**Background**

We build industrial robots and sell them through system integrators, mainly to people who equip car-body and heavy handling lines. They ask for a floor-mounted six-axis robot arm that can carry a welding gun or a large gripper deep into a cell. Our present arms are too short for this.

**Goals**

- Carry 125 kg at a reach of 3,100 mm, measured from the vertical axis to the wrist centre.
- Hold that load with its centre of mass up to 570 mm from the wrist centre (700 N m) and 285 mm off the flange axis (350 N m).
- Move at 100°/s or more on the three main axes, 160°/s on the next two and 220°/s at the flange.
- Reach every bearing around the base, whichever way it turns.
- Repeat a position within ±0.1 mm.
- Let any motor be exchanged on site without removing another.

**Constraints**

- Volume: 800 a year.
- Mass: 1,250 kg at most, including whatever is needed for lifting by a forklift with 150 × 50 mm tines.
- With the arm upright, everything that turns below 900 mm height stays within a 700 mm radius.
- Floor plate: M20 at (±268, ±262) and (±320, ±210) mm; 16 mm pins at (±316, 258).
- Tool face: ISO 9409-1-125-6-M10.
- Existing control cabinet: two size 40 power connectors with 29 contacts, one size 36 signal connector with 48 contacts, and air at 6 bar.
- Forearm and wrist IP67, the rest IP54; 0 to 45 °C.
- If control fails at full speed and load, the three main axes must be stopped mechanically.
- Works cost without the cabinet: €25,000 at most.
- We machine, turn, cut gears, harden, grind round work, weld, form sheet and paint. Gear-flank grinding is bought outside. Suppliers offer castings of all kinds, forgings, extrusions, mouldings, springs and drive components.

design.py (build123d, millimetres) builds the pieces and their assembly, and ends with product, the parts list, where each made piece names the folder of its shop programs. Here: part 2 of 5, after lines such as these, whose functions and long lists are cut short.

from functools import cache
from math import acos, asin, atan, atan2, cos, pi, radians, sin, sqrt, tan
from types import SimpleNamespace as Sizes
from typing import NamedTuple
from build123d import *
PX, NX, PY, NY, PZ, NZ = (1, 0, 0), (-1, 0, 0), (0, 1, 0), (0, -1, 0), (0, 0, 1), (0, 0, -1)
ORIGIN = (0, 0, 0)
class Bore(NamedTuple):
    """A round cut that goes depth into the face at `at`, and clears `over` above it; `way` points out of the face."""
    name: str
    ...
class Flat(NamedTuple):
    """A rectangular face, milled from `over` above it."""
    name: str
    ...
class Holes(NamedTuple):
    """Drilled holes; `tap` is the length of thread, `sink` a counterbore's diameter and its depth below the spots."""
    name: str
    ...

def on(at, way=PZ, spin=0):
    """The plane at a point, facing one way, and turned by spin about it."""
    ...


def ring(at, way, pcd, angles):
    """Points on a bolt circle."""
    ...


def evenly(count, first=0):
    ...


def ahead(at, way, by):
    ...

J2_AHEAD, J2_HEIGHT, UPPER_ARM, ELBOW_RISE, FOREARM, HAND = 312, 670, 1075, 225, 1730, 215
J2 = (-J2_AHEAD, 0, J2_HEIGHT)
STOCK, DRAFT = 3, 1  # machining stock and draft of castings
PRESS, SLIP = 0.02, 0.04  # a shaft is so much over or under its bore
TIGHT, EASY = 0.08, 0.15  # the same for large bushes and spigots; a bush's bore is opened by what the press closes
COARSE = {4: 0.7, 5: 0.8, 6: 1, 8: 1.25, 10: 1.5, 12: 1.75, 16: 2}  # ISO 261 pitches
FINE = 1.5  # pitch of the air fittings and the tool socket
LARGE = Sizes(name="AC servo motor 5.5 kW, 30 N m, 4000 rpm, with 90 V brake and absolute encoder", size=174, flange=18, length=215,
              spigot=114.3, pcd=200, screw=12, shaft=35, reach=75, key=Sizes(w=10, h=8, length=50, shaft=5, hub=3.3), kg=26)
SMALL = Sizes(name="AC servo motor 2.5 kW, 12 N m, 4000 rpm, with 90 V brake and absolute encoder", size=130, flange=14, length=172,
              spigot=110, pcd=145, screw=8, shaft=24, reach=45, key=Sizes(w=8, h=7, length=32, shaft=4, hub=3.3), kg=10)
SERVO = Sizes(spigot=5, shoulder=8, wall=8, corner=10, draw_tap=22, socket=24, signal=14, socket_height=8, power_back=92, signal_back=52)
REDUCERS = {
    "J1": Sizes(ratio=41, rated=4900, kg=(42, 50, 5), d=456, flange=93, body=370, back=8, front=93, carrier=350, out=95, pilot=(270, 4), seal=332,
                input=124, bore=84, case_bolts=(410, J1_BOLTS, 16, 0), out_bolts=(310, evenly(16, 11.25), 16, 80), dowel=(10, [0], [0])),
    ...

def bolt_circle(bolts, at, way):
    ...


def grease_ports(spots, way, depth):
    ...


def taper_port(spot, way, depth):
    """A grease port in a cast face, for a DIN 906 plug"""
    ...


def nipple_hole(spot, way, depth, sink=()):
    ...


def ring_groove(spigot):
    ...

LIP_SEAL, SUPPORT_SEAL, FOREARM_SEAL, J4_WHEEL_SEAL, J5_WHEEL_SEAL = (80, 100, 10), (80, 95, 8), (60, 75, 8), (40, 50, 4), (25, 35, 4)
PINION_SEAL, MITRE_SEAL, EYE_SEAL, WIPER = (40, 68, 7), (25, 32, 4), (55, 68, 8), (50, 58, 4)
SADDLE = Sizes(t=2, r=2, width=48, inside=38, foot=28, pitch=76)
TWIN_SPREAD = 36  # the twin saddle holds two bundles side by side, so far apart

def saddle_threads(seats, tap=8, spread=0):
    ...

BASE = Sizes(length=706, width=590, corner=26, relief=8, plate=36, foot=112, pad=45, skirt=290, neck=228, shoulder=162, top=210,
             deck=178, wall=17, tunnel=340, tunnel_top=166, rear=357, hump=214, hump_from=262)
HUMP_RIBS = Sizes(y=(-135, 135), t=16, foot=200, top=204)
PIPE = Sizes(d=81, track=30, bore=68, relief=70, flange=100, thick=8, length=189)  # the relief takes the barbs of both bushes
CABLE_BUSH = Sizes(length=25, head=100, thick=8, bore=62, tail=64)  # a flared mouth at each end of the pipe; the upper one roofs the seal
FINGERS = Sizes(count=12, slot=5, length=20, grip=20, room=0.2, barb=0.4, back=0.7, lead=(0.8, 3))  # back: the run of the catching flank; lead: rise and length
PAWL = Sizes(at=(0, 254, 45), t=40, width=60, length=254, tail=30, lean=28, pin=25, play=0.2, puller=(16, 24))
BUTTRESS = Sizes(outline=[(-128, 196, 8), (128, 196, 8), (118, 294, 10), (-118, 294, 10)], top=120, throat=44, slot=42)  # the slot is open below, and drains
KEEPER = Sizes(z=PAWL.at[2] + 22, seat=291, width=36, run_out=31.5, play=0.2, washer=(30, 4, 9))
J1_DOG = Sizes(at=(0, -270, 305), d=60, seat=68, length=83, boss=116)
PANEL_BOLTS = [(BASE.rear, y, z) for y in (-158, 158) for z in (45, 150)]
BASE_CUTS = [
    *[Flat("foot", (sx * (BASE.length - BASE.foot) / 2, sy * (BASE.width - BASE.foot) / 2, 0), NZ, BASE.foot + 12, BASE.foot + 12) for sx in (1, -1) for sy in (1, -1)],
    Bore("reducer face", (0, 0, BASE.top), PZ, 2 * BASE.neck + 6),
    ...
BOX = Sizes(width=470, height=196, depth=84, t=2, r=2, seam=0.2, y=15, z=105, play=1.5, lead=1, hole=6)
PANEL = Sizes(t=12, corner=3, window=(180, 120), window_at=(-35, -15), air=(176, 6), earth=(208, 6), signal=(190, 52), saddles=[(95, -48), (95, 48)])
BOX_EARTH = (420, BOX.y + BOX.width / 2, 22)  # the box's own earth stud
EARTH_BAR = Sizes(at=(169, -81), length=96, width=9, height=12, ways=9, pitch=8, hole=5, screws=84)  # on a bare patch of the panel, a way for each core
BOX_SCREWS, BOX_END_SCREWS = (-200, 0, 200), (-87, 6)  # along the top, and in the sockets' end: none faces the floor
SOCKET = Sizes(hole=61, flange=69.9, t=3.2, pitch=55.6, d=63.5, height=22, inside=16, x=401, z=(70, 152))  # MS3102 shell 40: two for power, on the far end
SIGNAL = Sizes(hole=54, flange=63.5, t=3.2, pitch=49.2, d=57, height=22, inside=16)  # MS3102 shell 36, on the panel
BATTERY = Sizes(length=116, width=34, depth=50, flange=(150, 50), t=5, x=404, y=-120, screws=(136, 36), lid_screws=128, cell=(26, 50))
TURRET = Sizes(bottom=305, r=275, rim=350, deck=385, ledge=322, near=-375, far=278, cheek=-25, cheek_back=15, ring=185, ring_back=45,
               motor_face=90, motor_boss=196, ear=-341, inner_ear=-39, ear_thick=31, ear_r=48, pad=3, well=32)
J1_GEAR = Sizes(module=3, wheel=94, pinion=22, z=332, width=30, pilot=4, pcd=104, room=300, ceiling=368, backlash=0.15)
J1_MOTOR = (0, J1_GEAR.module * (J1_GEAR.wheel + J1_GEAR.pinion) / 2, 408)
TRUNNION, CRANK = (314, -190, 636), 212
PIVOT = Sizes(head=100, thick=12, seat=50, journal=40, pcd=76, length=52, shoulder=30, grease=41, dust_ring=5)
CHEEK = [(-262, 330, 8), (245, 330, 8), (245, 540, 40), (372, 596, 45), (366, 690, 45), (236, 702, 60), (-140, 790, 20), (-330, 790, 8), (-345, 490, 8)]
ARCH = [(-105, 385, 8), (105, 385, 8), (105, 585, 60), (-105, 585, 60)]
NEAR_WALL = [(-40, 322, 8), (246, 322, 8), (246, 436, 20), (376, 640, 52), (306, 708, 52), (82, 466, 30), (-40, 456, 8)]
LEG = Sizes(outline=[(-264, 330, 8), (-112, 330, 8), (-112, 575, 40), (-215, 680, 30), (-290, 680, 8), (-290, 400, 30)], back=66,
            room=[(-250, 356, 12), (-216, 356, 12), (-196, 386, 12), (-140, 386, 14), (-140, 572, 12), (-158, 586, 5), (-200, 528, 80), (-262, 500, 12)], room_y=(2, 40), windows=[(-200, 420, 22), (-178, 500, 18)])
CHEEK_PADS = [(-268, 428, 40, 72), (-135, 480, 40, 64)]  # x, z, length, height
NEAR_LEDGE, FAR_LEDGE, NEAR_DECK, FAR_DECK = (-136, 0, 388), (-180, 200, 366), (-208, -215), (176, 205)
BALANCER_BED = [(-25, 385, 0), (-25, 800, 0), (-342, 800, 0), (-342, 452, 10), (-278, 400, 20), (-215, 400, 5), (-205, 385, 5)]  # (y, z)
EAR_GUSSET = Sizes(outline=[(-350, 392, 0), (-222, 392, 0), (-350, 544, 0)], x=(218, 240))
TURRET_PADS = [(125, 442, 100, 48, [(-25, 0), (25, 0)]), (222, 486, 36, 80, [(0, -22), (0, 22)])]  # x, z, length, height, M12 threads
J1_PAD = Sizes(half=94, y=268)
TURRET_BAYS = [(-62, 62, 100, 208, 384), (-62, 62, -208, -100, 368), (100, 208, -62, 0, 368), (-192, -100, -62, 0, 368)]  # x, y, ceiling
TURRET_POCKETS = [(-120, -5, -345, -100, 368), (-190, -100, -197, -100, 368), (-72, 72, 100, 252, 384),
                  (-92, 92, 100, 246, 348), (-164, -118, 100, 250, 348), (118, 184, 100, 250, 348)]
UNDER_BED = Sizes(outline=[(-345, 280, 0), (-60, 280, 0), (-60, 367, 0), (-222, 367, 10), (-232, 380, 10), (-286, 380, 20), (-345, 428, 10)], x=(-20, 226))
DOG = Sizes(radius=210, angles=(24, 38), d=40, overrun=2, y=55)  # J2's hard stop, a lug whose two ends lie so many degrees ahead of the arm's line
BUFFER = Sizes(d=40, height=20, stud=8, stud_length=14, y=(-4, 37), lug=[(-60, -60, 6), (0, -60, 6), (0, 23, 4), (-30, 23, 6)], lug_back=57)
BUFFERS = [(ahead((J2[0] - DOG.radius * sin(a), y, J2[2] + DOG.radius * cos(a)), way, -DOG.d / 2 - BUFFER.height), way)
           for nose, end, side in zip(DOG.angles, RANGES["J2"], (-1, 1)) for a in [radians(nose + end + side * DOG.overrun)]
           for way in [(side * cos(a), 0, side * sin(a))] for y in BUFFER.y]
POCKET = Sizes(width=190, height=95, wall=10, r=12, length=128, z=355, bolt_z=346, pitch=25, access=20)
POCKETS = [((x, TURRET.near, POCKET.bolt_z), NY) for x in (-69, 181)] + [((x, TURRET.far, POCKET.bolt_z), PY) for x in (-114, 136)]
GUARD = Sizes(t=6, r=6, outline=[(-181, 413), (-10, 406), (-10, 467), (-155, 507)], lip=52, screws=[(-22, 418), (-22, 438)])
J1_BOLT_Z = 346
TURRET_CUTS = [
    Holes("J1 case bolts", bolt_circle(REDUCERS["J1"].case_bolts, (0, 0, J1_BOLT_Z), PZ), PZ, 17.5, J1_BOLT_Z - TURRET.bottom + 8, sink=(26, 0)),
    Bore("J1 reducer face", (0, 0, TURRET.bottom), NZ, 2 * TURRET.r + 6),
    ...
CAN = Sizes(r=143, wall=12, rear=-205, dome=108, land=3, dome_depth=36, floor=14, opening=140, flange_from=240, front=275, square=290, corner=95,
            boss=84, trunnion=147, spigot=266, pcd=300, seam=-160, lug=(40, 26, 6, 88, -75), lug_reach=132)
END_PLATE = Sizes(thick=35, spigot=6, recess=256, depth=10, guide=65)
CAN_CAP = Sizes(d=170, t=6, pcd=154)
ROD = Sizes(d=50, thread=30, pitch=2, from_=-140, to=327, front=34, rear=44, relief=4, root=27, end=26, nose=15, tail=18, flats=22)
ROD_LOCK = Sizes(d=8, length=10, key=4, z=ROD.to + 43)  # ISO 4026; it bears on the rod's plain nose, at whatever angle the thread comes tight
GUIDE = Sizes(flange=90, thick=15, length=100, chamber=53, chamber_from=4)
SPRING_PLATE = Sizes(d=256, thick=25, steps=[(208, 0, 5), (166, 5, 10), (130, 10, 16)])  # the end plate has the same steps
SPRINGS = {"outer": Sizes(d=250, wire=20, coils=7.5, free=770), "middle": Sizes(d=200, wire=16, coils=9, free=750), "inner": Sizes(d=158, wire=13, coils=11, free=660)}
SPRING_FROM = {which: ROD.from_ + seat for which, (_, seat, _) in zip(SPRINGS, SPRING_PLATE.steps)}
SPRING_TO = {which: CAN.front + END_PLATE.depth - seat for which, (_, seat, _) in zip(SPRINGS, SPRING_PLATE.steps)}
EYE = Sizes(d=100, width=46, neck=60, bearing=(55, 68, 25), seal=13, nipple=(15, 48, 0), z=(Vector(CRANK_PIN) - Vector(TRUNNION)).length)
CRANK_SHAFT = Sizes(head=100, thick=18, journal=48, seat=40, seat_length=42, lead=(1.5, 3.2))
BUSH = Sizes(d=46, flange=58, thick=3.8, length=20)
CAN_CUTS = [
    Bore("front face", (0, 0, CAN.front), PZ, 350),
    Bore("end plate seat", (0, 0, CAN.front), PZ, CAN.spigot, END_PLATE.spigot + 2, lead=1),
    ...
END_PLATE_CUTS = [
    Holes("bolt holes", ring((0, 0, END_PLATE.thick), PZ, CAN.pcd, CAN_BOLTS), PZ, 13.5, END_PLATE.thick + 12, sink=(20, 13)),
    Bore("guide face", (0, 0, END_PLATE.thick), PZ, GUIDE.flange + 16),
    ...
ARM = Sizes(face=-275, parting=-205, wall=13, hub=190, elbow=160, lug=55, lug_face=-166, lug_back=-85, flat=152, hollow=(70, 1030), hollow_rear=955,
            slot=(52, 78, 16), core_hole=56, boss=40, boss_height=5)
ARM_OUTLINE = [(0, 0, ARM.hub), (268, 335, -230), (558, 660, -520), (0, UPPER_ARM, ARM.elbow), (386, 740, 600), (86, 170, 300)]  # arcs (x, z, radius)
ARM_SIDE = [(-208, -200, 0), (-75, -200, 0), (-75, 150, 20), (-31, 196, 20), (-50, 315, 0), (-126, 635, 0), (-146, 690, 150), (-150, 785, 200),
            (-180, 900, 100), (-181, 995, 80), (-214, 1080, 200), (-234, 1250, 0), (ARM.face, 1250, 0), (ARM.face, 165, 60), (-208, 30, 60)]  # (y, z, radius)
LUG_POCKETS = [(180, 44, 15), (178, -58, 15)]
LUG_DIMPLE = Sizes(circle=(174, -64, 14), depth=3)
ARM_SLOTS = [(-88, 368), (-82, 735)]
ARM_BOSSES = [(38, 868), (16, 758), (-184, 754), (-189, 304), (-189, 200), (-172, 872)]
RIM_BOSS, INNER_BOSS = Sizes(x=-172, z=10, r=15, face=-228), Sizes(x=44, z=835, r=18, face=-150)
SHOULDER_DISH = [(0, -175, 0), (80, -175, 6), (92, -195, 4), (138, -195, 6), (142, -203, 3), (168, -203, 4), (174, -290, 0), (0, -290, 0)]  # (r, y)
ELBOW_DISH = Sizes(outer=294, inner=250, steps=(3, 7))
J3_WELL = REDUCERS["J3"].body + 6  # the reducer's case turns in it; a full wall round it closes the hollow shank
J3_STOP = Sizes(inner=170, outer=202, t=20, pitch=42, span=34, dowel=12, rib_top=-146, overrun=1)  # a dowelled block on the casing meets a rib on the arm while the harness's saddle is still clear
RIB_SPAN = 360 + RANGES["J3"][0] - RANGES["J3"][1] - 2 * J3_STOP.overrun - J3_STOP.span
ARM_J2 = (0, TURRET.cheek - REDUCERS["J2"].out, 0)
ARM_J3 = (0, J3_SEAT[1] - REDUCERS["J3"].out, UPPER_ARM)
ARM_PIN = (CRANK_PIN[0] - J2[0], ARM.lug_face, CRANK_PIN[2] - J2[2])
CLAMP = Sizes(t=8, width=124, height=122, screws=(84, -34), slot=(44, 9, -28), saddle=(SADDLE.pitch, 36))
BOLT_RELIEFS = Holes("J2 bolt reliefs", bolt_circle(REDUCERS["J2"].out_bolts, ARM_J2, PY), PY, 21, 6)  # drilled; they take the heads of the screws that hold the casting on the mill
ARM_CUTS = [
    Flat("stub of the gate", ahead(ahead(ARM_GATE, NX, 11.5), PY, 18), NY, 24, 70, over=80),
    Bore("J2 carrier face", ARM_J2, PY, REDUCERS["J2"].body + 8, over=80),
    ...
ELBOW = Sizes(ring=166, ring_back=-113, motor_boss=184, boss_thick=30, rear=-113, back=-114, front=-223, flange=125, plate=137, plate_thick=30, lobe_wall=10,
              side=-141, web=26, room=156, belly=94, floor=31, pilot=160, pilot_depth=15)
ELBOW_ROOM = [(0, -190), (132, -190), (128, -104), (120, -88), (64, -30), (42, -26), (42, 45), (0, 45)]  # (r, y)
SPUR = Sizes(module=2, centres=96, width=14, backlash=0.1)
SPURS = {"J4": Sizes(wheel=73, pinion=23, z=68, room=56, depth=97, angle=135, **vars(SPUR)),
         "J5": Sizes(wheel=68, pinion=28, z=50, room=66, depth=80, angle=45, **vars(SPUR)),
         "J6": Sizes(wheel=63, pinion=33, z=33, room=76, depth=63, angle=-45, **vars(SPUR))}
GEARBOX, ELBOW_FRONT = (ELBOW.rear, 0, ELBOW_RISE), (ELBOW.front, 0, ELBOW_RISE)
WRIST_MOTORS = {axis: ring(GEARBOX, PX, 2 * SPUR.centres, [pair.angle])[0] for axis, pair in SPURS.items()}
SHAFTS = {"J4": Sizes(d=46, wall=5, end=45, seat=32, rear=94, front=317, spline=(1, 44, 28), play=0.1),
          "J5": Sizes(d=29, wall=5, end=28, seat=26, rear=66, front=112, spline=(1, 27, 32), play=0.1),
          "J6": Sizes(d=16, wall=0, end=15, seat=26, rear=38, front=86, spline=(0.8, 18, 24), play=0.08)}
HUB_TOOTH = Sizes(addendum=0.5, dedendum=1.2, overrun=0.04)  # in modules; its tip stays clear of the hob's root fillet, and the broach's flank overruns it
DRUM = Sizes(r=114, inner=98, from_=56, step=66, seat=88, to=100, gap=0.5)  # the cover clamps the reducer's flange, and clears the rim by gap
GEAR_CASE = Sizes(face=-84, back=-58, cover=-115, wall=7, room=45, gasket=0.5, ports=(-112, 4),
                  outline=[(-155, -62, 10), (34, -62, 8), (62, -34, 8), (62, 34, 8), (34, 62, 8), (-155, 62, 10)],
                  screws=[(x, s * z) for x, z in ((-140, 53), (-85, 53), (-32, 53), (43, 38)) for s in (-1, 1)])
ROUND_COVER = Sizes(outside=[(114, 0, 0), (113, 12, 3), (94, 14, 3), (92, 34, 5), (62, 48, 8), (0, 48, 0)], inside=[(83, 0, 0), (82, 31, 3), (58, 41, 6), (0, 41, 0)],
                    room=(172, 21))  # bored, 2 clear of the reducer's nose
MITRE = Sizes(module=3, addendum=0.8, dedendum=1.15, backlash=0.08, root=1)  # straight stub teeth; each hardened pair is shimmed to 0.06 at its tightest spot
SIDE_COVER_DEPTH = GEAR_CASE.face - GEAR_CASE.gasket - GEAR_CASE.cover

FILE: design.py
SIDE_COVER_CUTS = [
    Flat("joint face", (-47, 0, 0), NZ, 240, 140),
    Holes("screw holes", [(x, z, SIDE_COVER_DEPTH) for x, z in GEAR_CASE.screws], PZ, 5.5, SIDE_COVER_DEPTH + 1, sink=(10, 6)),
    *[taper_port((x, GEAR_CASE.outline[0][1], 12), NY, 34) for x in GEAR_CASE.ports],
]
ROUND_COVER_CUTS = [
    Bore("joint face", ORIGIN, NZ, 2 * DRUM.r + 6),
    Bore("nose room", ORIGIN, NZ, *ROUND_COVER.room, lead=1),
    ring_groove(REDUCERS["J5"].body),
    Holes("screw holes", bolt_circle(REDUCERS["J5"].case_bolts, (0, 0, 14), PZ), PZ, 6.6, 15, sink=(13, 2)),
    grease_ports([(0, 0, 46)], PZ, 14),
]


# ======== Features ========

def arcs(corners):
    """A polygon's corners (u, v, radius), anticlockwise, as the circles (u, v, signed radius) that round them."""
    points, circles = [Vector(c[0], c[1]) for c in corners], []
    for k, corner in enumerate(corners):
        r = corner[2] if len(corner) > 2 else 0
        back, on_ = (points[k - 1] - points[k]).normalized(), (points[(k + 1) % len(points)] - points[k]).normalized()
        centre = points[k] + (back + on_).normalized() * (r / sin(acos(back.dot(on_)) / 2)) if r else points[k]
        circles.append((centre.X, centre.Y, r if on_.cross(back).Z > 0 else -r))
    return circles


def oblong(u0, u1, v0, v1, r=8):
    return arcs([(u0, v0, r), (u1, v0, r), (u1, v1, r), (u0, v1, r)])


def centred(length, width, r, u=0, v=0):
    return oblong(u - length / 2, u + length / 2, v - width / 2, v + width / 2, r)


def outline(circles, inset=0):
    """The face inside a taut line laid anticlockwise round circles (u, v, radius); a negative radius is a hollow."""
    circles = [(Vector(u, v), r - inset if r else 0) for u, v, r in circles]
    if len(circles) == 1:
        return Face(Wire.make_circle(circles[0][1], Plane(circles[0][0])))
    normals = []
    for (a, ra), (b, rb) in zip(circles, circles[1:] + circles[:1]):
        normals.append(atan2((b - a).Y, (b - a).X) - acos((ra - rb) / (b - a).length))
    point = lambda k, angle: circles[k % len(circles)][0] + Vector(cos(angle), sin(angle)) * circles[k % len(circles)][1]
    edges = []
    for k, (_, r) in enumerate(circles):
        start, end = normals[k - 1], normals[k]
        turn = (end - start) % (2 * pi) if r > 0 else -((start - end) % (2 * pi))
        if r:
            edges.append(Edge.make_three_point_arc(point(k, start), point(k, start + turn / 2), point(k, end)))
        edges.append(Edge.make_line(point(k, end), point(k + 1, end)))
    return Face(Wire(edges))


def section(axis, at):
    """The plane across an axis, with (y, z), (x, z) or (x, y) as its coordinates."""
    return {"X": Plane.YZ.offset(at), "Y": Plane.XZ.offset(-at), "Z": Plane.XY.offset(at)}[axis]


def prism(circles, axis, low, high, parting=None, inset=0, mode=Mode.ADD):
    """Extrudes an outline along an axis; with a parting, its sides are drafted away from there."""
    if parting is None:
        return extrude(section(axis, low) * outline(circles, inset), high - low, dir={"X": PX, "Y": PY, "Z": PZ}[axis], mode=mode)
    widest = min(max(parting, low), high)
    return loft([section(axis, at) * outline(circles, inset + abs(at - widest) * tan(radians(DRAFT))) for at in sorted({low, widest, high})], ruled=True, mode=mode)


def drafted(body, axis, parting=0):
    """Adds a body whose flat sides, where they run along the pull, lean in from the parting."""
    pull, box = Vector({"X": PX, "Y": PY, "Z": PZ}[axis]), body.bounding_box()
    ends = [corner.dot(pull) for corner in (box.min, box.max)]
    widest = min(max(parting, ends[0]), ends[1])
    leans = [pull * side * tan(radians(DRAFT)) for side, end in zip((-1, 1), ends) if abs(end - widest) > 1]
    for face in body.faces().filter_by(GeomType.PLANE):
        out, middle = face.normal_at(), face.center()
        for lean in leans * (abs(out.dot(pull)) < 1e-6):
            body = body.split(Plane(middle + pull * (widest - middle.dot(pull)), z_dir=-out - lean))
    add(body)


def turned(profile, at=ORIGIN, way=PZ, mode=Mode.ADD):
    """Revolves a profile of (radius, height, corner radius) about an axis."""
    circles = arcs(profile)
    return revolve(on(at, way) * (Plane.XZ * outline(circles)), Axis(at, way), mode=mode)


def rod(at, way, d, low, high, mode=Mode.ADD):
    """A cylinder on an axis, between two heights."""
    return extrude(on(at, way).offset(low) * outline([(0, 0, d / 2)]), high - low, dir=way, mode=mode)


def stepped(*steps, bore=0):
    """The profile of a shaft or ring from its steps (diameter, from, to), with a plain or stepped bore."""
    inner = bore if isinstance(bore, list) else [(bore, steps[0][1], steps[-1][2])]
    return [(d / 2, z) for d, *ends in steps for z in ends] + [(d / 2, z) for d, *ends in inner for z in ends][::-1]


def eased(profile, size=0.5):
    """The same profile with a lead-in chamfer on the corners of both end faces."""
    ends, out = (min(z for _, z in profile), max(z for _, z in profile)), []
    for k, (r, z) in enumerate(profile):
        sides = [Vector(profile[(k + step) % len(profile)]) - Vector(r, z) for step in (-1, 1)]
        if r and z in ends and min(side.length for side in sides) > 2.2 * size:
            out += [(r + size * side.normalized().X, z + size * side.normalized().Y) for side in sides]
        else:
            out.append((r, z))
    return out


def led_in(profile, d, z, rise, length):
    """The same profile with a shallow taper where the journal d begins at z, for a seal's lip to climb."""
    k = profile.index((d / 2, z))
    return [*profile[:k], (d / 2 - rise, z), (d / 2, z + length), *profile[k + 1:]]


def cutters(cut):
    """The solids that a machining feature takes away."""
    if isinstance(cut, Flat):
        return [Solid.extrude(on(cut.at, cut.way) * outline(centred(cut.length, cut.width, cut.r)), Vector(cut.way) * cut.over)]
    r = cut.d / 2
    if isinstance(cut, Bore):
        side = [(r, -cut.depth), (r, -cut.lead), (r + cut.lead, 0), (r, 0), (r, cut.over)] if cut.lead else [(r, -cut.depth), (r, cut.over)]
        inner, spots = cut.boss / 2, [cut.at]
    else:
        top, inner, spots = -cut.sink[1] if cut.sink else STOCK + 1, 0, cut.spots
        core = r - (cut.pitch or COARSE[cut.d]) / 2 if cut.tap else r
        side = [(core, -cut.depth), (core, -cut.tap), (r, -cut.tap), (r, top)] if 0 < cut.tap < cut.depth else [(r, -cut.depth), (r, top)]
        side += [(cut.sink[0] / 2, top), (cut.sink[0] / 2, 26)] if cut.sink else []
    tool = Solid.revolve(Plane.XZ * outline(arcs([(inner, side[0][1]), *side, (inner, side[-1][1])])), 360, Axis.Z)
    return [on(spot, cut.way) * tool for spot in spots]


def machine(cuts):
    """Cuts faces, bores and holes into the part being built."""
    add([tool for cut in cuts for tool in cutters(cut)], mode=Mode.SUBTRACT)


def groove(d, root, low, high):
    turned(stepped((d + 1, low, high), bore=root), mode=Mode.SUBTRACT)


def keyseat(key, d, middle):
    """Mills a closed keyway into the +x side of a shaft."""
    with BuildSketch(Plane((d / 2 - key.shaft, 0, middle), x_dir=PZ, z_dir=PX), mode=Mode.PRIVATE) as slot:
        SlotOverall(key.length, key.w)
    extrude(slot.sketch, key.h, mode=Mode.SUBTRACT)


def keyway(key, d, low, high):
    """Broaches a keyway, D10, through the +x side of a bore."""
    half = (key.w + SLIP) / 2
    prism(oblong(0, d / 2 + key.hub, -half, half, 0), "Z", low, high, mode=Mode.SUBTRACT)


def tip(module, teeth):
    return module * (teeth + 2)


def gap_flank(module, teeth, backlash, radii):
    """Points on one involute flank, 20 degrees, of a gap that lies on +x."""
    pitch = module * teeth / 2
    base = pitch * cos(radians(20))
    involute = lambda r: tan(acos(min(base / r, 1))) - acos(min(base / r, 1))
    half_gaps = [pi / 2 / teeth + backlash / 2 / pitch + involute(r) - involute(pitch) for r in radii]
    return [(r * cos(a), r * sin(a)) for r, a in zip(radii, half_gaps)]


def spur_teeth(module, teeth, low, high, backlash=SPUR.backlash):
    """Cuts involute gaps into a blank; a tooth stands on +x."""
    pitch = module * teeth / 2
    root, top = pitch - 1.25 * module, pitch + 1.15 * module
    foot = max(pitch * cos(radians(20)), root)
    flank = gap_flank(module, teeth, backlash, (root, foot, (foot + top) / 2 - module / 8, top))
    left, right = ([(x, side * y, low) for x, y in flank] for side in (1, -1))
    edges = [Edge.make_line(left[k], right[k]) for k in (0, 3)]
    for side in (left, right):
        edges += [Edge.make_three_point_arc(*side[1:])] + ([Edge.make_line(*side[:2])] if foot > root else [])
    gap = Solid.extrude(Face(Wire(edges)), (0, 0, high - low))
    add([gap.rotate(Axis.Z, a) for a in evenly(teeth, 180 / teeth)], mode=Mode.SUBTRACT)


def spline_bore(axis):
    module, teeth, _ = SHAFTS[axis].spline
    return module * (teeth - 2 * HUB_TOOTH.addendum)


def spline_flanks(axis, points=3):
    """The involute flanks of a drive shaft's hub, anticlockwise, each as a row of points; tooth and space are equally wide at the pitch circle."""
    (module, teeth, _), h = SHAFTS[axis].spline, HUB_TOOTH
    root, depth = teeth / 2 + h.dedendum, h.dedendum + h.addendum + h.overrun
    flank = gap_flank(module, teeth, 0, [module * (root - depth * sin(pi / 2 * k / (points - 1))) for k in range(points)])
    tooth = [[(x, -y) for x, y in flank], flank[::-1]]
    return [[Vector(p).rotate(Axis.Z, a) for p in side] for a in evenly(teeth, 180 / teeth) for side in tooth]


def inner_spline(axis, low, high):
    flanks = spline_flanks(axis)
    edges = [edge for flank, after in zip(flanks, flanks[1:] + flanks[:1]) for edge in (Edge.make_three_point_arc(*flank), Edge.make_line(flank[-1], after[0]))]
    extrude(section("Z", low) * Face(Wire(edges)), high - low, dir=PZ, mode=Mode.SUBTRACT)


def mitre_cone(gear, modules):
    """Half angle of the cone that lies so many modules above the pitch cone."""
    return pi / 4 + atan(modules * sqrt(2) / gear.teeth)


def mitre_blank(gear):
    """Face cone and back cone of a mitre gear whose apex is the origin."""
    face, distance = mitre_cone(gear, MITRE.addendum), MITRE.module * gear.teeth
    crown = distance / (1 + tan(face))
    return [(gear.front * tan(face), gear.front), (distance - crown, crown), (distance - gear.back, gear.back)]


def mitre_flank(gear, z):
    """One side of the gap on +x, at height z: the root's end, and three points of the spherical involute."""
    base = asin(sin(pi / 4) * cos(radians(20)))
    roll = lambda cone: acos(min(cos(cone) / cos(base), 1)) / sin(base) - acos(min(tan(base) / tan(cone), 1))
    half_gap = lambda cone: pi / 2 / gear.teeth + MITRE.backlash / MITRE.module / gear.teeth + roll(cone) - roll(pi / 4)
    point = lambda cone: Vector(z * tan(cone) * cos(half_gap(cone)), z * tan(cone) * sin(half_gap(cone)), z)
    root = z * tan(mitre_cone(gear, -MITRE.dedendum))
    half = max(point(atan((root + MITRE.root) / z)).Y, MITRE.root + 0.05)
    return [Vector(root, half - MITRE.root, z), Vector(root + MITRE.root, half, z), point(pi / 4), point(mitre_cone(gear, MITRE.addendum + 0.15))]


def mitre_teeth(gear):
    """Cuts the gaps of a straight mitre gear; a gap lies on +x."""
    sections = []
    for z in (gear.front - 0.5, gear.back + 0.5):
        left = mitre_flank(gear, z)
        right = [Vector(p.X, -p.Y, z) for p in left]
        sections.append(Wire([Edge.make_line(right[0], left[0]), Edge.make_tangent_arc(left[0], PY, left[1]), Edge.make_three_point_arc(*left[1:]),
                              Edge.make_line(left[3], right[3]), Edge.make_three_point_arc(*right[:0:-1]), Edge.make_tangent_arc(right[1], NX, right[0])]))
    gap = Solid.make_loft(sections, ruled=True)
    add([gap.rotate(Axis.Z, a) for a in evenly(gear.teeth)], mode=Mode.SUBTRACT)


def folded(line, t, r):
    """The section of a bent strip: its left face follows a line of corners, with inside radius r."""
    points = [Vector(p) for p in line]
    ways = [(b - a).normalized() for a, b in zip(points, points[1:])]
    near, far = [], []
    for k, p in enumerate(points):
        before, after = ways[max(k - 1, 0)], ways[min(k, len(ways) - 1)]
        turn, middle = before.cross(after).Z, (before + after).normalized()
        q = p + Vector(middle.Y, -middle.X) * (t / middle.dot(after))
        radii = (0, 0) if abs(turn) < 1e-9 else (r, r + t) if turn > 0 else (r + t, r)
        near.append((p.X, p.Y, radii[0]))
        far.append((q.X, q.Y, radii[1]))
    return arcs(far + near[::-1])


def octagon(across, r=0):
    return arcs([(x, y, r) for x, y, _ in ring(ORIGIN, PZ, across / cos(pi / 8), evenly(8, 22.5))])


def chamfered(length, width, corner, r=0):
    a, b = length / 2, width / 2
    return arcs([(s * u, s * v, r) for s in (1, -1) for u, v in ((a - corner, -b), (a, corner - b), (a, b - corner), (a - corner, b))])


# ======== Base ========

@cache
def base_casting():
    b, s, lean = BASE, BUTTRESS, radians(PAWL.lean)
    flank = (s.top - PAWL.at[2]) * tan(lean) + PAWL.width / 2 / cos(lean)
    with BuildPart() as hollow:
        turned([(0, -10), (b.skirt - b.wall + 2, -10), (b.skirt - b.wall, b.plate - 4, 20), (b.neck - b.wall - 10, b.deck, 12), (0, b.deck)])
        prism(arcs(s.outline), "Z", b.relief, b.deck, b.deck, inset=1, mode=Mode.SUBTRACT)
    with BuildPart() as base:
        prism(chamfered(b.length, b.width, b.corner, 4), "Z", b.relief, b.plate, b.relief)
        for sx in (1, -1):
            for sy in (1, -1):  # a foot with its bolt pad at each corner
                x, y = b.length / 2 + 1, b.width / 2 + 1
                foot = [(x - b.foot, y - b.foot, 10), (x, y - b.foot, 4), (x, y - b.corner, 4), (x - b.corner, y, 4), (x - b.foot, y, 4)]
                prism(arcs([(sx * u, sy * v, r) for u, v, r in foot][::sx * sy]), "Z", -STOCK, b.pad, b.relief)
        turned([(0, b.plate - 6), (b.skirt + 3, b.plate - 6), (b.neck, b.shoulder), (b.neck - 1, b.top + STOCK), (0, b.top + STOCK)])
        prism(oblong(60, b.rear + 6, -b.tunnel / 2 - 2, b.tunnel / 2 + 2, 5), "Z", b.relief, b.tunnel_top, b.relief)  # cable tunnel
        loft([section("Z", z) * outline(oblong(x, b.rear + end, -y, y)) for x, end, y, z in
              ((b.hump_from - 20, 3, b.tunnel / 2 - 3, b.tunnel_top - 1), (b.hump_from + 12, 2, b.tunnel / 2 - 14, b.hump))], ruled=True)
        for y in HUMP_RIBS.y:
            loft([section("Z", z) * outline(oblong(x, b.hump_from + 14, y - HUMP_RIBS.t / 2, y + HUMP_RIBS.t / 2, 3), inset) for x, z, inset in
                  ((HUMP_RIBS.foot, b.tunnel_top - 1, 0), (b.hump_from, HUMP_RIBS.top, 1))], ruled=True)
        prism(arcs(s.outline), "Z", b.relief, s.top, b.relief)  # buttress of the J1 stop, and the pawl's slot
        loft([section("Z", z) * outline(centred(2 * half, s.slot + 2 * z * tan(radians(DRAFT)), 1.5, v=PAWL.at[1])) for z, half in
              ((0, s.throat - 2), (s.top - (flank - s.throat) / tan(lean), s.throat), (s.top, flank))], ruled=True, mode=Mode.SUBTRACT)
        prism(oblong(s.outline[0][0], s.outline[1][0], b.neck + 1.5, b.width), "Z", s.top, b.shoulder, b.shoulder, mode=Mode.SUBTRACT)  # room for the pawl to bend in
        add(hollow.part, mode=Mode.SUBTRACT)
        prism(oblong(60, b.rear + 40, 24 - b.tunnel / 2, b.tunnel / 2 - 24), "Z", -10, b.tunnel_top - b.wall, -10, mode=Mode.SUBTRACT)
        prism(oblong(b.hump_from + 18, b.rear - b.wall, 36 - b.tunnel / 2, b.tunnel / 2 - 36), "Z", 100, b.hump - b.wall, 100, mode=Mode.SUBTRACT)
    return base.part


def make_base():
    k = KEEPER
    with BuildPart() as base:
        add(base_casting())
        prism(oblong(-k.width / 2 - k.run_out, k.width / 2 + k.run_out, k.seat, BASE.width, k.run_out), "Z", 0, BUTTRESS.top + 1, mode=Mode.SUBTRACT)  # the keeper's seat
        machine(BASE_CUTS)
    return base.part


PIPE_STEP, BARB_R, BARB_Z = PIPE.length - FINGERS.grip, PIPE.bore / 2 + FINGERS.barb, -FINGERS.grip - FINGERS.room
PIPE_PROFILE = eased(stepped((PIPE.flange + TIGHT, 0, PIPE.thick), (PIPE.d, PIPE.thick, PIPE.length - PIPE.track), (LIP_SEAL[0], PIPE.length - PIPE.track, PIPE.length),
                             bore=[(PIPE.relief, 0, PIPE_STEP), (PIPE.bore, PIPE_STEP, PIPE.length)]), 1)
CABLE_BUSH_PROFILE = [(CABLE_BUSH.bore / 2, FINGERS.length - CABLE_BUSH.length), (CABLE_BUSH.tail / 2, -CABLE_BUSH.length), (BARB_R - FINGERS.lead[0], -CABLE_BUSH.length),
                      (BARB_R, FINGERS.lead[1] - CABLE_BUSH.length), (BARB_R, BARB_Z - FINGERS.back), ((PIPE.bore - SLIP) / 2, BARB_Z), ((PIPE.bore - SLIP) / 2, 0),
                      (CABLE_BUSH.head / 2, 0), (CABLE_BUSH.head / 2, CABLE_BUSH.thick - 2), (CABLE_BUSH.head / 2 - 2, CABLE_BUSH.thick),
                      (CABLE_BUSH.bore / 2 + 7, CABLE_BUSH.thick), (CABLE_BUSH.bore / 2 + 2, CABLE_BUSH.thick - 3), (CABLE_BUSH.bore / 2, 0)]
J1_DOG_PROFILE = eased(stepped((J1_DOG.d + 3 * PRESS, -J1_DOG.seat, J1_DOG.length)), 1.5)


def make_cable_pipe():
    with BuildPart() as pipe:
        turned(PIPE_PROFILE)
    return pipe.part


def make_cable_bush():
    with BuildPart() as bush:
        turned(CABLE_BUSH_PROFILE)
        with BuildSketch(Plane.XY.offset(-CABLE_BUSH.length)), PolarLocations(PIPE.bore / 2, FINGERS.count):
            Rectangle(2 * FINGERS.slot, FINGERS.slot)
        extrude(amount=FINGERS.length, mode=Mode.SUBTRACT)
    return bush.part


def make_stop_dog():
    with BuildPart() as dog:
        turned(J1_DOG_PROFILE)
    return dog.part


PAWL_CUTS = [Bore("pin hole", (0, 0, PAWL.t), PZ, PAWL.pin + PAWL.play, PAWL.t + 1, lead=1)]


def make_stop_pawl():
    """Rolled flat bar. J1's peak torque brings it to 160 MPa; in a crash it bends before dog, pin or castings give way."""
    with BuildPart() as pawl:
        with BuildSketch(), Locations((0, -PAWL.tail)):
            Rectangle(PAWL.width, PAWL.tail + PAWL.length, align=(Align.CENTER, Align.MIN))
        extrude(amount=PAWL.t)
        machine(PAWL_CUTS)
    return pawl.part


PANEL_SIZE = (BOX.width - 2 * BOX.t, BOX.height - 2 * BOX.t)
PANEL_HOLES = [(y - BOX.y, z - BOX.z) for _, y, z in PANEL_BOLTS]
PANEL_SADDLES = [((*spot, PANEL.t), PZ, 90) for spot in PANEL.saddles]
PANEL_CUTS = [
    Holes("box screws", [(x, PANEL_SIZE[1] / 2, PANEL.t / 2) for x in BOX_SCREWS], PY, 5, 15, tap=11),
    Holes("box screws", [(PANEL_SIZE[0] / 2, y, PANEL.t / 2) for y in BOX_END_SCREWS], PX, 5, 15, tap=11),
    Holes("earth bar screws", ring((*EARTH_BAR.at, PANEL.t), PZ, EARTH_BAR.screws, evenly(2)), PZ, 4, PANEL.t + 6, tap=PANEL.t + 3),
    Holes("air port", [(*PANEL.air, 0)], NZ, 12, PANEL.t + 8, tap=PANEL.t + 4, pitch=FINE),
    Holes("earth stud", [(*PANEL.earth, 0)], NZ, 8, PANEL.t + 8, tap=PANEL.t + 4),
    Holes("socket screws", [tuple(Vector(PANEL.signal) + p.position) for p in GridLocations(SIGNAL.pitch, SIGNAL.pitch, 2, 2)], NZ, 4, PANEL.t + 6, tap=PANEL.t + 3),
    *saddle_threads(PANEL_SADDLES, PANEL.t + 3),
]


def make_connector_panel():
    with BuildPart() as panel:
        with BuildSketch():
            with Locations((BOX.play / 2, BOX.play / 2)):
                RectangleRounded(PANEL_SIZE[0] - BOX.play, PANEL_SIZE[1] - BOX.play, PANEL.corner)
            with Locations(PANEL.window_at):
                RectangleRounded(*PANEL.window, 20, mode=Mode.SUBTRACT)
            with Locations(PANEL.signal):
                Circle(SIGNAL.hole / 2, mode=Mode.SUBTRACT)
            with Locations(*PANEL_HOLES):
                Circle(4.5, mode=Mode.SUBTRACT)
        extrude(amount=PANEL.t)
        chamfer(panel.faces().sort_by(Axis.Z)[-1].outer_wire().edges(), BOX.lead)
        machine(PANEL_CUTS)
    return panel.part


def make_connector_box():
    """A tray folded from one sheet, with closed and welded corners; its back lies on z = 0, its top is +y and the sockets' end is -x."""
    b, edge = BOX, BASE.rear + BOX.depth
    u, v = b.width / 2 - b.t, b.height / 2 - b.t
    with BuildPart() as box:
        prism(folded([(-v, b.depth), (-v, b.t), (v, b.t), (v, b.depth)], b.t, b.r), "X", b.r - u, u - b.r)
        prism(folded([(-u, b.depth), (-u, b.t), (u, b.t), (u, b.depth)], b.t, b.r), "Y", b.r - v, v - b.r)
        with BuildSketch(Plane.XY.offset(b.t + b.r)):
            Rectangle(b.width, b.height)
            Rectangle(2 * u, 2 * v, mode=Mode.SUBTRACT)
            with GridLocations(0, 2 * v - b.seam, 1, 2):
                Rectangle(b.width, b.seam, mode=Mode.SUBTRACT)
        extrude(amount=b.depth - b.t - b.r)
        with BuildSketch(Plane.XZ):
            with Locations(*[(x, b.depth - PANEL.t / 2) for x in BOX_SCREWS]):
                Circle(b.hole / 2)
        extrude(amount=-b.height, mode=Mode.SUBTRACT)
        with BuildSketch(Plane.YZ):
            with Locations(*[(y, b.depth - PANEL.t / 2) for y in BOX_END_SCREWS]):
                Circle(b.hole / 2)
        extrude(amount=-b.width, mode=Mode.SUBTRACT)
        with BuildSketch(Plane.XZ):
            with Locations((-BATTERY.y, edge - BATTERY.x)):
                RectangleRounded(BATTERY.length + 1, BATTERY.width + 1, 2)
                with GridLocations(*BATTERY.screws, 2, 2):
                    Circle(1.5)
        extrude(amount=-b.height, mode=Mode.SUBTRACT)
        with BuildSketch(Plane.YZ):
            with Locations(*[(z - b.z, edge - SOCKET.x) for z in SOCKET.z]):
                Circle(SOCKET.hole / 2)
                with GridLocations(SOCKET.pitch, SOCKET.pitch, 2, 2):
                    Circle(1.5)
            with Locations((BOX_EARTH[2] - b.z, edge - BOX_EARTH[0])):
                Circle(4.2)
        extrude(amount=-b.width, mode=Mode.SUBTRACT)
    return box.part


CENTRE_GEAR_PROFILE = eased(stepped((tip(J1_GEAR.module, J1_GEAR.wheel), 0, J1_GEAR.width),
                                    bore=[(REDUCERS["J1"].input, 0, J1_GEAR.pilot), (REDUCERS["J1"].bore, J1_GEAR.pilot, 18), (240, 18, J1_GEAR.width)]))
CENTRE_GEAR_CUTS = [Holes("screw holes", ring((0, 0, 18), PZ, J1_GEAR.pcd, evenly(6)), PZ, 9, 16)]


def make_centre_gear():
    with BuildPart() as gear:
        turned(CENTRE_GEAR_PROFILE)
        machine(CENTRE_GEAR_CUTS)
        spur_teeth(J1_GEAR.module, J1_GEAR.wheel, 0, J1_GEAR.width, J1_GEAR.backlash)
    return gear.part


# Pinions, z from the motor's face: motor, gear pair, hub diameter, teeth from, to
PINIONS = {"J1": (LARGE, J1_GEAR, 52, J1_MOTOR[2] - J1_GEAR.z - J1_GEAR.width - 1, J1_MOTOR[2] - J1_GEAR.z + 1),
           **{axis: (SMALL, pair, 38, pair.z - 1, pair.z + pair.width + 1) for axis, pair in SPURS.items()}}


def pinion_profile(axis):
    motor, pair, hub, low, high = PINIONS[axis]
    return eased(stepped((hub, SERVO.shoulder, low), (tip(pair.module, pair.pinion), low, high), bore=motor.shaft))


def pinion(axis):
    motor, pair, _, low, high = PINIONS[axis]
    with BuildPart() as gear:
        turned(pinion_profile(axis))
        spur_teeth(pair.module, pair.pinion, low, high, pair.backlash)
        keyway(motor.key, motor.shaft, SERVO.shoulder, high)
    return gear.part


def make_j1_pinion():
    return pinion("J1")

# ======== Turret ========

def turret_body():
    """The turret as its pattern draws it, parted on y = 0."""
    t = TURRET
    with BuildPart() as turret:
        rod(ORIGIN, PZ, 2 * t.r, t.bottom - 10, t.rim + 10)
        prism(oblong(-t.r - 30, t.r + 30, t.bottom - 5.8, t.rim + 2), "Y", -t.r - 1, t.r + 1, 0, mode=Mode.INTERSECT)
        prism(arcs(NEAR_WALL), "Y", t.near, t.ear + 20, 0)
        prism(oblong(NEAR_WALL[0][0] + 2, 247, t.ledge - 3, 460), "Y", t.ear - 10, 0, 0)
        prism(oblong(NEAR_LEDGE[0] - 6, NEAR_LEDGE[1], t.ledge - 8, NEAR_LEDGE[2] + 6), "Y", t.near, 0, 0)
        prism(oblong(NEAR_DECK[0], 0, t.ledge, t.deck + 10), "Y", NEAR_DECK[1], 0, 0)
        prism(oblong(FAR_LEDGE[0] - 5, FAR_LEDGE[1] + 5, t.ledge - 2, FAR_LEDGE[2] + 5), "Y", 0, t.far + STOCK, 0)
        prism(oblong(-FAR_DECK[0], FAR_DECK[0], t.ledge + 10, t.deck), "Y", 0, FAR_DECK[1], 0)
        prism(oblong(-J1_PAD.half, J1_PAD.half, t.rim, J1_MOTOR[2] + 6), "Y", 2 * J1_MOTOR[1] - J1_PAD.y, J1_PAD.y, 0)
        prism(arcs(CHEEK), "Y", t.cheek, t.cheek_back, 0)
        prism([(J2[0], J2[2], t.ring)], "Y", t.cheek - STOCK, t.ring_back, 0)
        prism(centred(t.motor_boss, t.motor_boss, 24, J2[0], J2[2]), "Y", 0, t.motor_face + STOCK, 0)
        prism(arcs(LEG.outline), "Y", 0, LEG.back, 0)
        for (x, _, z), (u, _, v) in BUFFERS[::2]:  # a lug for each pair of stop buffers
            side = 1 if (x - J2[0]) * -v + (z - J2[2]) * u > 0 else -1
            prism(arcs([(x + a * u - side * b * v, z + a * v + side * b * u, r) for a, b, r in BUFFER.lug][::side]), "Y", t.cheek + 1, BUFFER.lug_back, 0)
        for x, z, length, height, _ in TURRET_PADS:
            prism(centred(length, height, 4, x, z), "Y", t.near - t.pad, t.near + 1, 0)
        for (x, _, z), way in POCKETS[:2]:
            prism(centred(90, 36, 4, x, z), "Y", t.near - STOCK, t.near + 1, 0)
    return turret.part


def turret_rooms():
    """The hollow of the leg, and the two gear rooms; J1's has bays between the groups of bolts."""
    g, mouth = J1_GEAR, REDUCERS["J1"].body / 2 - STOCK
    with BuildPart() as rooms:
        turned([(0, 270), (mouth, 270), (mouth, g.z + 6, 10), (g.room / 2 + 6, g.ceiling, 10), (38, g.ceiling), (38, 400), (0, 400)])
        for *bay, top in TURRET_BAYS:
            prism(oblong(*bay, 16), "Z", TURRET.bottom + 20, top)
        turned([(0, -60), (136, -60), (138, -30), (138, 0), (132, 22, 10), (68, 26, 10), (62, 62, 10), (41, 64), (41, 92), (38, 130), (0, 130)], J2, PY)
        prism(arcs(LEG.room), "Y", *LEG.room_y)
        for window in LEG.windows:
            prism([window], "Y", LEG.room_y[0], LEG.back + 40, 0)
    return rooms.part


def turret_pockets():
    """The hollows under the two ledges, outside the reducer's face."""
    with BuildPart() as pockets:
        prism(arcs(UNDER_BED.outline), "X", *UNDER_BED.x)
        for *pocket, top in TURRET_POCKETS:
            prism(oblong(*pocket, 12), "Z", 280, top)
        rod(ORIGIN, PZ, REDUCERS["J1"].d + 6, 270, 450, Mode.SUBTRACT)
    return pockets.part


@cache
def turret_casting():
    t = TURRET
    with BuildPart() as bed:  # the room in which the balancer swings
        prism(arcs(BALANCER_BED), "X", NEAR_DECK[0] - 10, 400)
        rod(J2, PY, 2 * t.ring + 2, t.cheek - STOCK - 1, 0, Mode.SUBTRACT)
    with BuildPart() as turret:
        add(turret_body())
        add(bed.part, mode=Mode.SUBTRACT)
        prism(arcs(ARCH), "Y", t.cheek - 10, t.cheek_back + 10, mode=Mode.SUBTRACT)
        prism(arcs(EAR_GUSSET.outline), "X", *EAR_GUSSET.x)
        for ends in ((t.ear - 2, t.ear + STOCK), (t.inner_ear - STOCK, 0)):  # pads between which the balancer hangs
            prism([(TRUNNION[0], TRUNNION[2], t.ear_r)], "Y", *ends, 0)
        for x, z, length, height in CHEEK_PADS:
            prism(centred(length, height, 4, x, z), "Y", t.cheek - t.pad, t.cheek + 1, 0)
        add([turret_rooms(), turret_pockets()], mode=Mode.SUBTRACT)
        rod(J1_DOG.at, PZ, J1_DOG.boss, -STOCK, t.deck - t.bottom)
        rod(J1_DOG.at, PZ, J1_DOG.d - 2 * STOCK, -STOCK, J1_DOG.seat - STOCK, Mode.SUBTRACT)
        with BuildSketch(Plane.XY.offset(J1_BOLT_Z + STOCK)):  # a well for each group of bolts
            for quarter in evenly(4, 45):
                SlotArc(Edge.make_circle(REDUCERS["J1"].case_bolts[0] / 2, start_angle=quarter - 18, end_angle=quarter + 18), t.well)
        extrude(amount=J1_MOTOR[2] + 10 - J1_BOLT_Z, mode=Mode.SUBTRACT)
    return turret.part


def make_turret():
    with BuildPart() as turret:
        add(turret_casting())
        machine(TURRET_CUTS)
    return turret.part


POCKET_CUTS = [Holes(name, [(k * POCKET.pitch, y, POCKET.bolt_z - POCKET.z) for k in (-1, 0, 1)], way, d, POCKET.wall + 1) for name, y, way, d in
               (("bolt holes", POCKET.width / 2, PY, 13.5), ("key holes", -POCKET.width / 2, NY, POCKET.access))]


def make_fork_pocket():
    with BuildPart() as pocket:
        with BuildSketch(Plane.YZ):
            RectangleRounded(POCKET.width, POCKET.height, POCKET.r)
            RectangleRounded(POCKET.width - 2 * POCKET.wall, POCKET.height - 2 * POCKET.wall, POCKET.r - POCKET.wall, mode=Mode.SUBTRACT)
        extrude(amount=POCKET.length / 2, both=True)
        machine(POCKET_CUTS)
    return pocket.part


def make_cable_guard():
    """Flat on z = 0, with its lip folded down along the slanted top edge."""
    a, b = Vector(GUARD.outline[2]), Vector(GUARD.outline[3])
    along = (b - a).normalized()
    with BuildPart() as guard:
        with BuildSketch():
            Polygon(*GUARD.outline, align=None)
            with Locations(*GUARD.screws):
                Circle(4.5, mode=Mode.SUBTRACT)
        extrude(amount=GUARD.t)
        lip = outline(folded([(-1, GUARD.t), (GUARD.r + GUARD.t, GUARD.t), (GUARD.r + GUARD.t, GUARD.t - GUARD.lip)], GUARD.t, GUARD.r))
        extrude(Plane(b, x_dir=(along.Y, -along.X, 0), z_dir=-along) * lip, (b - a).length, dir=-along)
    return guard.part


# ======== Balancer ========

def can_room():
    c = CAN
    with BuildPart() as room:
        turned([(0, c.rear - 50), (c.opening / 2, c.rear - 50), (c.opening / 2, c.rear + c.floor), (c.dome - 4, c.rear + c.floor, 12),
                (c.r - c.wall, c.rear + c.dome_depth - 2, 8), (c.r - c.wall, c.front + 60), (0, c.front + 60)])
    return room.part


@cache
def can_casting():
    c = CAN
    with BuildPart() as can:
        prism(centred(c.square, c.square, c.corner), "Z", c.flange_from, c.front + STOCK)
        turned([(0, c.rear - STOCK), (c.dome - 5, c.rear - STOCK), (c.dome - 4, c.rear + c.land), (c.r, c.rear + 18, 30), (c.r, c.front), (0, c.front)])
        turned([(0, c.seam - 3), (c.r, c.seam - 3), (c.r + 1.5, c.seam, 2), (c.r, c.seam + 3), (0, c.seam + 3)])  # a bead where the dome begins
        prism(centred(*c.lug), "X", -c.lug_reach, 0, 0)
        prism([(0, 0, c.boss / 2 + 2)], "X", -c.trunnion - STOCK, c.trunnion + STOCK, 0)
        add(can_room(), mode=Mode.SUBTRACT)
    return can.part


def make_balancer_can():
    with BuildPart() as can:
        add(can_casting())
        machine(CAN_CUTS)
    return can.part


@cache
def end_plate_casting():
    e = END_PLATE
    with BuildPart() as plate:
        prism(centred(CAN.square, CAN.square, CAN.corner), "Z", -STOCK, e.thick, e.thick)
        prism([(0, 0, CAN.spigot / 2 + STOCK)], "Z", -e.spigot - STOCK, 0, 0)
        prism([(0, 0, GUIDE.flange / 2 + 4)], "Z", e.thick - 1, e.thick + STOCK, e.thick)
    return plate.part


def make_balancer_end_plate():
    with BuildPart() as plate:
        add(end_plate_casting())
        machine(END_PLATE_CUTS)
    return plate.part


def make_balancer_cap():
    with BuildPart() as cap:
        with BuildSketch():
            Circle(CAN_CAP.d / 2)
            with PolarLocations(CAN_CAP.pcd / 2, 4, 45):
                Circle(3.3, mode=Mode.SUBTRACT)
        extrude(amount=CAN_CAP.t)
    return cap.part


ROD_SHOULDER = ROD.from_ + SPRING_PLATE.steps[-1][2]
ROD_TAIL, ROD_NOSE = ROD.from_ - ROD.rear, ROD.to + ROD.front
ROD_CUTS = [Holes("lock bar", [(0, 0, ROD_TAIL - ROD.tail)], NZ, 12, 22, tap=18)]  # for the bar that holds J2 while its motor is out
ROD_PROFILE = eased(stepped((ROD.end, ROD_TAIL - ROD.tail, ROD_TAIL), (ROD.thread, ROD_TAIL, ROD_SHOULDER), (ROD.d - 2 * SLIP, ROD_SHOULDER, ROD.to),
                            (ROD.thread, ROD.to, ROD_NOSE), (ROD.end, ROD_NOSE, ROD_NOSE + ROD.nose)), 1.5)
GUIDE_PROFILE = eased(stepped((END_PLATE.guide + TIGHT, GUIDE.thick - GUIDE.length, 0), (GUIDE.flange, 0, GUIDE.thick), bore=[
    (ROD.d + TIGHT, GUIDE.thick - GUIDE.length, GUIDE.chamber_from), (GUIDE.chamber, GUIDE.chamber_from, GUIDE.thick - WIPER[2]), (WIPER[1], GUIDE.thick - WIPER[2], GUIDE.thick)]))
GUIDE_CUTS = [nipple_hole((0, -GUIDE.flange / 2, GUIDE.thick / 2), NY, 21)]
SPRING_PLATE_PROFILE = eased(stepped((SPRING_PLATE.d, -SPRING_PLATE.thick, 0), *SPRING_PLATE.steps, bore=ROD.thread + 0.2), 1)
PIVOT_PROFILE = eased(stepped((PIVOT.journal - SLIP, -PIVOT.length, -PIVOT.shoulder), (PIVOT.seat - SLIP, -PIVOT.shoulder, 0), (PIVOT.head, 0, PIVOT.thick)), 1)
PIVOT_GROOVE = (PIVOT.journal, PIVOT.journal - 2, -PIVOT.grease - 2.5, -PIVOT.grease + 2.5)  # spreads the grease: diameter, root, from, to
PIVOT_CUTS = [Holes("screw holes", ring((0, 0, PIVOT.thick), PZ, PIVOT.pcd, evenly(4, 45)), PZ, 9, PIVOT.thick + 1, sink=(15, 7)),
              nipple_hole((0, 0, PIVOT.thick), PZ, PIVOT.thick + PIVOT.grease + 2, sink=(18, 7)),
              Holes("cross hole", [(0, PIVOT.journal / 2, -PIVOT.grease)], PY, 4, PIVOT.journal / 2)]
BUSH_PROFILE = eased(stepped((BUSH.d + TIGHT, BUSH.thick - BUSH.length, 0), (BUSH.flange, 0, BUSH.thick), bore=PIVOT.journal + TIGHT))
CRANK_HEAD = CRANK_SHAFT.journal + CRANK_SHAFT.thick
CRANK_STEPS = stepped((CRANK_SHAFT.seat + 3 * PRESS, -CRANK_SHAFT.seat_length, 0), (EYE.bearing[0], 0, CRANK_SHAFT.journal), (CRANK_SHAFT.head, CRANK_SHAFT.journal, CRANK_HEAD),
                      bore=[(17, -CRANK_SHAFT.seat_length, CRANK_HEAD - 16), (26, CRANK_HEAD - 16, CRANK_HEAD)])
CRANK_PROFILE = led_in(eased(CRANK_STEPS, 1), EYE.bearing[0], 0, *CRANK_SHAFT.lead)
EYE_NECK = (EYE.z - ROD.to, 0, 0)
EYE_CUTS = [*[Flat("side", ahead((15, 0, 0), way, EYE.width / 2), way, EYE.d + 46, EYE.d + 10) for way in (PZ, NZ)],
            Bore("needle bearing seat", (0, 0, EYE.width / 2), PZ, EYE.bearing[1] - PRESS, EYE.width + 1, lead=1),
            Bore("neck face", EYE_NECK, PX, EYE.d),
            Holes("rod thread", [EYE_NECK], PX, ROD.thread, ROD.front + ROD.nose + 1, tap=ROD.front + 4, pitch=ROD.pitch),
            nipple_hole(EYE.nipple, PY, 28, sink=(16, 6)),
            Holes("set screw", [(EYE.z - ROD_LOCK.z, 0, EYE.width / 2)], PZ, ROD_LOCK.d, 16, tap=13)]


def make_balancer_rod():
    with BuildPart() as shaft:
        turned(ROD_PROFILE)
        turned(stepped((ROD.d, ROD.to, ROD.to + ROD.relief), bore=ROD.root), mode=Mode.SUBTRACT)
        with BuildSketch(Plane.XY.offset(ROD_TAIL)), GridLocations(ROD.flats + ROD.end, 0, 2, 1):  # spanner flats
            Rectangle(ROD.end, ROD.end)
        extrude(amount=-ROD.tail, mode=Mode.SUBTRACT)
        machine(ROD_CUTS)
    return shaft.part


def eye_casting():
    half, neck = EYE.width / 2 + STOCK / 2, EYE_NECK[0] + STOCK - 4
    with BuildPart() as eye:
        prism([(0, 0, EYE.d / 2), (neck, 4 - EYE.neck / 2, 4), (neck, EYE.neck / 2 - 4, 4)], "Z", -half, half, 0)
        rod(ORIGIN, PZ, EYE.bearing[1] - 2 * STOCK, -half, half, Mode.SUBTRACT)
    return eye.part


def make_rod_eye():
    with BuildPart() as eye:
        add(eye_casting())
        machine(EYE_CUTS)
    return eye.part


def make_rod_guide():
    with BuildPart() as guide:
        turned(GUIDE_PROFILE)
        machine(GUIDE_CUTS)
    return guide.part


def make_spring_plate():
    with BuildPart() as plate:
        turned(SPRING_PLATE_PROFILE)
    return plate.part


def spring(which):
    s = SPRINGS[which]
    with BuildPart() as coil:
        turned(stepped((s.d, 0, SPRING_TO[which] - SPRING_FROM[which]), bore=s.d - 2 * s.wire))
    return coil.part


def make_outer_spring():
    return spring("outer")


def make_middle_spring():
    return spring("middle")


def make_inner_spring():
    return spring("inner")


def make_pivot_pin():
    with BuildPart() as pin:
        turned(PIVOT_PROFILE)
        groove(*PIVOT_GROOVE)
        machine(PIVOT_CUTS)
    return pin.part


def make_pivot_bush():
    with BuildPart() as bush:
        turned(BUSH_PROFILE)
    return bush.part


def make_crank_pin():
    with BuildPart() as pin:
        turned(CRANK_PROFILE)
    return pin.part


# ======== Upper arm ========

def stop_sector(middle, span=J3_STOP.span, height=0):
    """The outline of J3's stop block and rib, whose ends are radial."""
    half = radians(span / 2)
    corners = [(r / cos(half), radians(middle) + side * half) for r, side in ((J3_STOP.inner, -1), (J3_STOP.outer, -1), (J3_STOP.outer, 1), (J3_STOP.inner, 1))]
    return arcs([(r * cos(a), height + r * sin(a), 3) for r, a in corners])


def arm_room():
    """The hollow of the shank, with the cable slots and core holes through which it is printed."""
    a = ARM
    inner_face = [(y - a.wall - 1, z, r and 30) for y, z, r in ARM_SIDE if 300 < z < a.hollow[1]]
    side = [(a.face + a.wall, 175, 30), (-210, a.hollow[0], 8), (-92, a.hollow[0], 8), (-92, 170, 16), (ARM_SIDE[3][0] - a.wall - 6, 220, 16), *inner_face,
            (-210, a.hollow[1], 8), (a.face + a.wall, a.hollow[1], 6)]
    with BuildPart() as room:
        prism(ARM_OUTLINE, "Y", a.face, 0, a.parting, inset=a.wall)
        prism(arcs(side), "X", -300, 300, mode=Mode.INTERSECT)
        turned([(0, a.face), (a.hub - 2, a.face), (a.hub - 4, -192), (a.hub - 22, -170), (a.hub - 22, -100), (a.hub, -84), (a.hub, 0), (0, 0)], way=PY, mode=Mode.SUBTRACT)
        rod((0, 0, UPPER_ARM), PY, J3_WELL + 2 * a.wall, a.face, 0, Mode.SUBTRACT)
        prism(oblong(0, a.elbow, a.hollow_rear, UPPER_ARM, 0), "Y", a.face, 0, mode=Mode.SUBTRACT)  # the core ends blunt behind the well
        for x, z in ARM_SLOTS:
            prism(centred(*a.slot, x, z), "Y", a.face - 40, a.parting, a.parting)
            prism([(x, z, a.core_hole / 2 + 2)], "Y", a.parting, -20, a.parting)
    return room.part


@cache
def arm_casting():
    a, (x, _, z) = ARM, ARM_PIN
    with BuildPart() as arm:
        prism(ARM_OUTLINE, "Y", a.face - 5, -20, a.parting)
        prism(arcs(ARM_SIDE), "X", -300, 300, mode=Mode.INTERSECT)
        prism([(110, 0, 112), (x, z, a.lug)], "Y", a.lug_face, a.lug_back, a.parting)  # lug for the balancer
        prism(oblong(a.flat, 400, -200, 200, 0), "Y", a.face - 10, a.lug_face, mode=Mode.SUBTRACT)
        prism([(x, z, 38)], "Y", a.lug_face - STOCK, a.lug_face + 1, 0)
        turned(SHOULDER_DISH[::-1], way=PY, mode=Mode.SUBTRACT)
        for d, depth in zip((ELBOW_DISH.outer, ELBOW_DISH.inner), ELBOW_DISH.steps):
            rod((0, a.face, UPPER_ARM), PY, d, -1, depth, Mode.SUBTRACT)
        for u, v in ARM_BOSSES:
            prism([(u, v, a.boss / 2)], "Y", a.face - a.boss_height, a.face + 3, 0)
        for boss in (RIM_BOSS, INNER_BOSS):
            prism([(boss.x, boss.z, boss.r)], "Y", *sorted((boss.face, a.parting + 5)), a.parting)
        prism([(-DOG.radius * sin(radians(nose)), DOG.radius * cos(radians(nose)), DOG.d / 2 + 1) for nose in DOG.angles], "Y", -80, DOG.y, a.parting)
        prism(stop_sector(270, RIB_SPAN, UPPER_ARM), "Y", a.parting, J3_STOP.rib_top, a.parting)
        for at, r, to in ((ARM_J2, REDUCERS["J2"].body / 2 + 13, -60), (ARM_J3, REDUCERS["J3"].body / 2 + 1, -170)):  # reducer wells
            prism([(at[0], at[2], r)], "Y", at[1] + STOCK, to, to, mode=Mode.SUBTRACT)
        prism([(0, UPPER_ARM, REDUCERS["J3"].pilot[0] / 2 - STOCK)], "Y", ARM_J3[1] - 14, a.parting, a.parting, mode=Mode.SUBTRACT)
        add(arm_room(), mode=Mode.SUBTRACT)
        prism([(x, z, CRANK_SHAFT.seat / 2 - STOCK)], "Y", a.lug_face - STOCK, a.lug_face + CRANK_SHAFT.seat_length - 1, a.parting, mode=Mode.SUBTRACT)
        prism([LUG_DIMPLE.circle], "Y", a.lug_face - 1, a.lug_face + LUG_DIMPLE.depth, a.parting, mode=Mode.SUBTRACT)
        for pocket in LUG_POCKETS:
            prism([pocket], "Y", a.lug_face + 30, a.lug_back + 20, 0, mode=Mode.SUBTRACT)
    return arm.part


def make_upper_arm():
    r, floor = BOLT_RELIEFS.d / 2, -BOLT_RELIEFS.depth
    with BuildPart() as relief:
        turned([(0, floor - r / tan(radians(59))), (r, floor), (r, 1), (0, 1)])
    with BuildPart() as arm:
        add(arm_casting())
        machine(ARM_CUTS)
        add([on(spot, PY) * relief.part for spot in BOLT_RELIEFS.spots], mode=Mode.SUBTRACT)
    return arm.part


CLAMP_CUTS = [Holes("saddle screws", [(s * CLAMP.saddle[0] / 2, CLAMP.saddle[1], CLAMP.t) for s in (-1, 1)], PZ, 6, CLAMP.t + 6, tap=CLAMP.t + 3)]


def make_clamp_plate():
    c = CLAMP
    with BuildPart() as plate:
        with BuildSketch():
            RectangleRounded(c.width, c.height, 6)
            with Locations((0, c.slot[2])), GridLocations(c.screws[0], 0, 2, 1):
                SlotOverall(*c.slot[:2], rotation=90, mode=Mode.SUBTRACT)
        extrude(amount=c.t)
        machine(CLAMP_CUTS)
    return plate.part


def saddle(spread=0):
    s, half = SADDLE, (SADDLE.inside + spread) / 2
    line = [(side * u, v) for side in (-1, 1) for u, v in [(half + s.t, s.inside + s.t), (half + s.t, s.t), (half + s.foot, s.t)][::side]]
    with BuildPart() as strap:
        prism(folded(line, s.t, s.r), "Y", -s.width / 2, s.width / 2)
        with GridLocations(s.pitch + spread, 0, 2, 1):
            Hole(3.5)
    return strap.part


def make_cable_saddle():
    return saddle()


def make_twin_saddle():
    return saddle(TWIN_SPREAD)


# ======== Elbow and forearm ========

def elbow_rooms():
    """Two cores, with their prints: the room behind the J3 reducer, and the gear room, which stands on a leg for each pinion."""
    e = ELBOW
    floor, mouth, widest, bore = e.floor + STOCK, e.rear - e.front, SPURS["J6"].depth - 2 * STOCK, e.room / 2 - STOCK
    with BuildPart() as rooms:
        drafted(turned(ELBOW_ROOM, way=PY, mode=Mode.PRIVATE), "X")
        turned([(0, floor), (e.belly - 1, floor, 6), (e.belly, widest), (e.belly - 1, mouth - e.pilot_depth - 12, 6), (bore, mouth - e.pilot_depth - 2),
                (bore - 2, mouth + 50), (0, mouth + 50)], GEARBOX, NX)
        for axis, pair in SPURS.items():
            prism([(*WRIST_MOTORS[axis][1:], pair.room / 2 - STOCK)], "X", e.rear - pair.depth + STOCK, e.rear + 30, e.rear - widest)
    return rooms.part
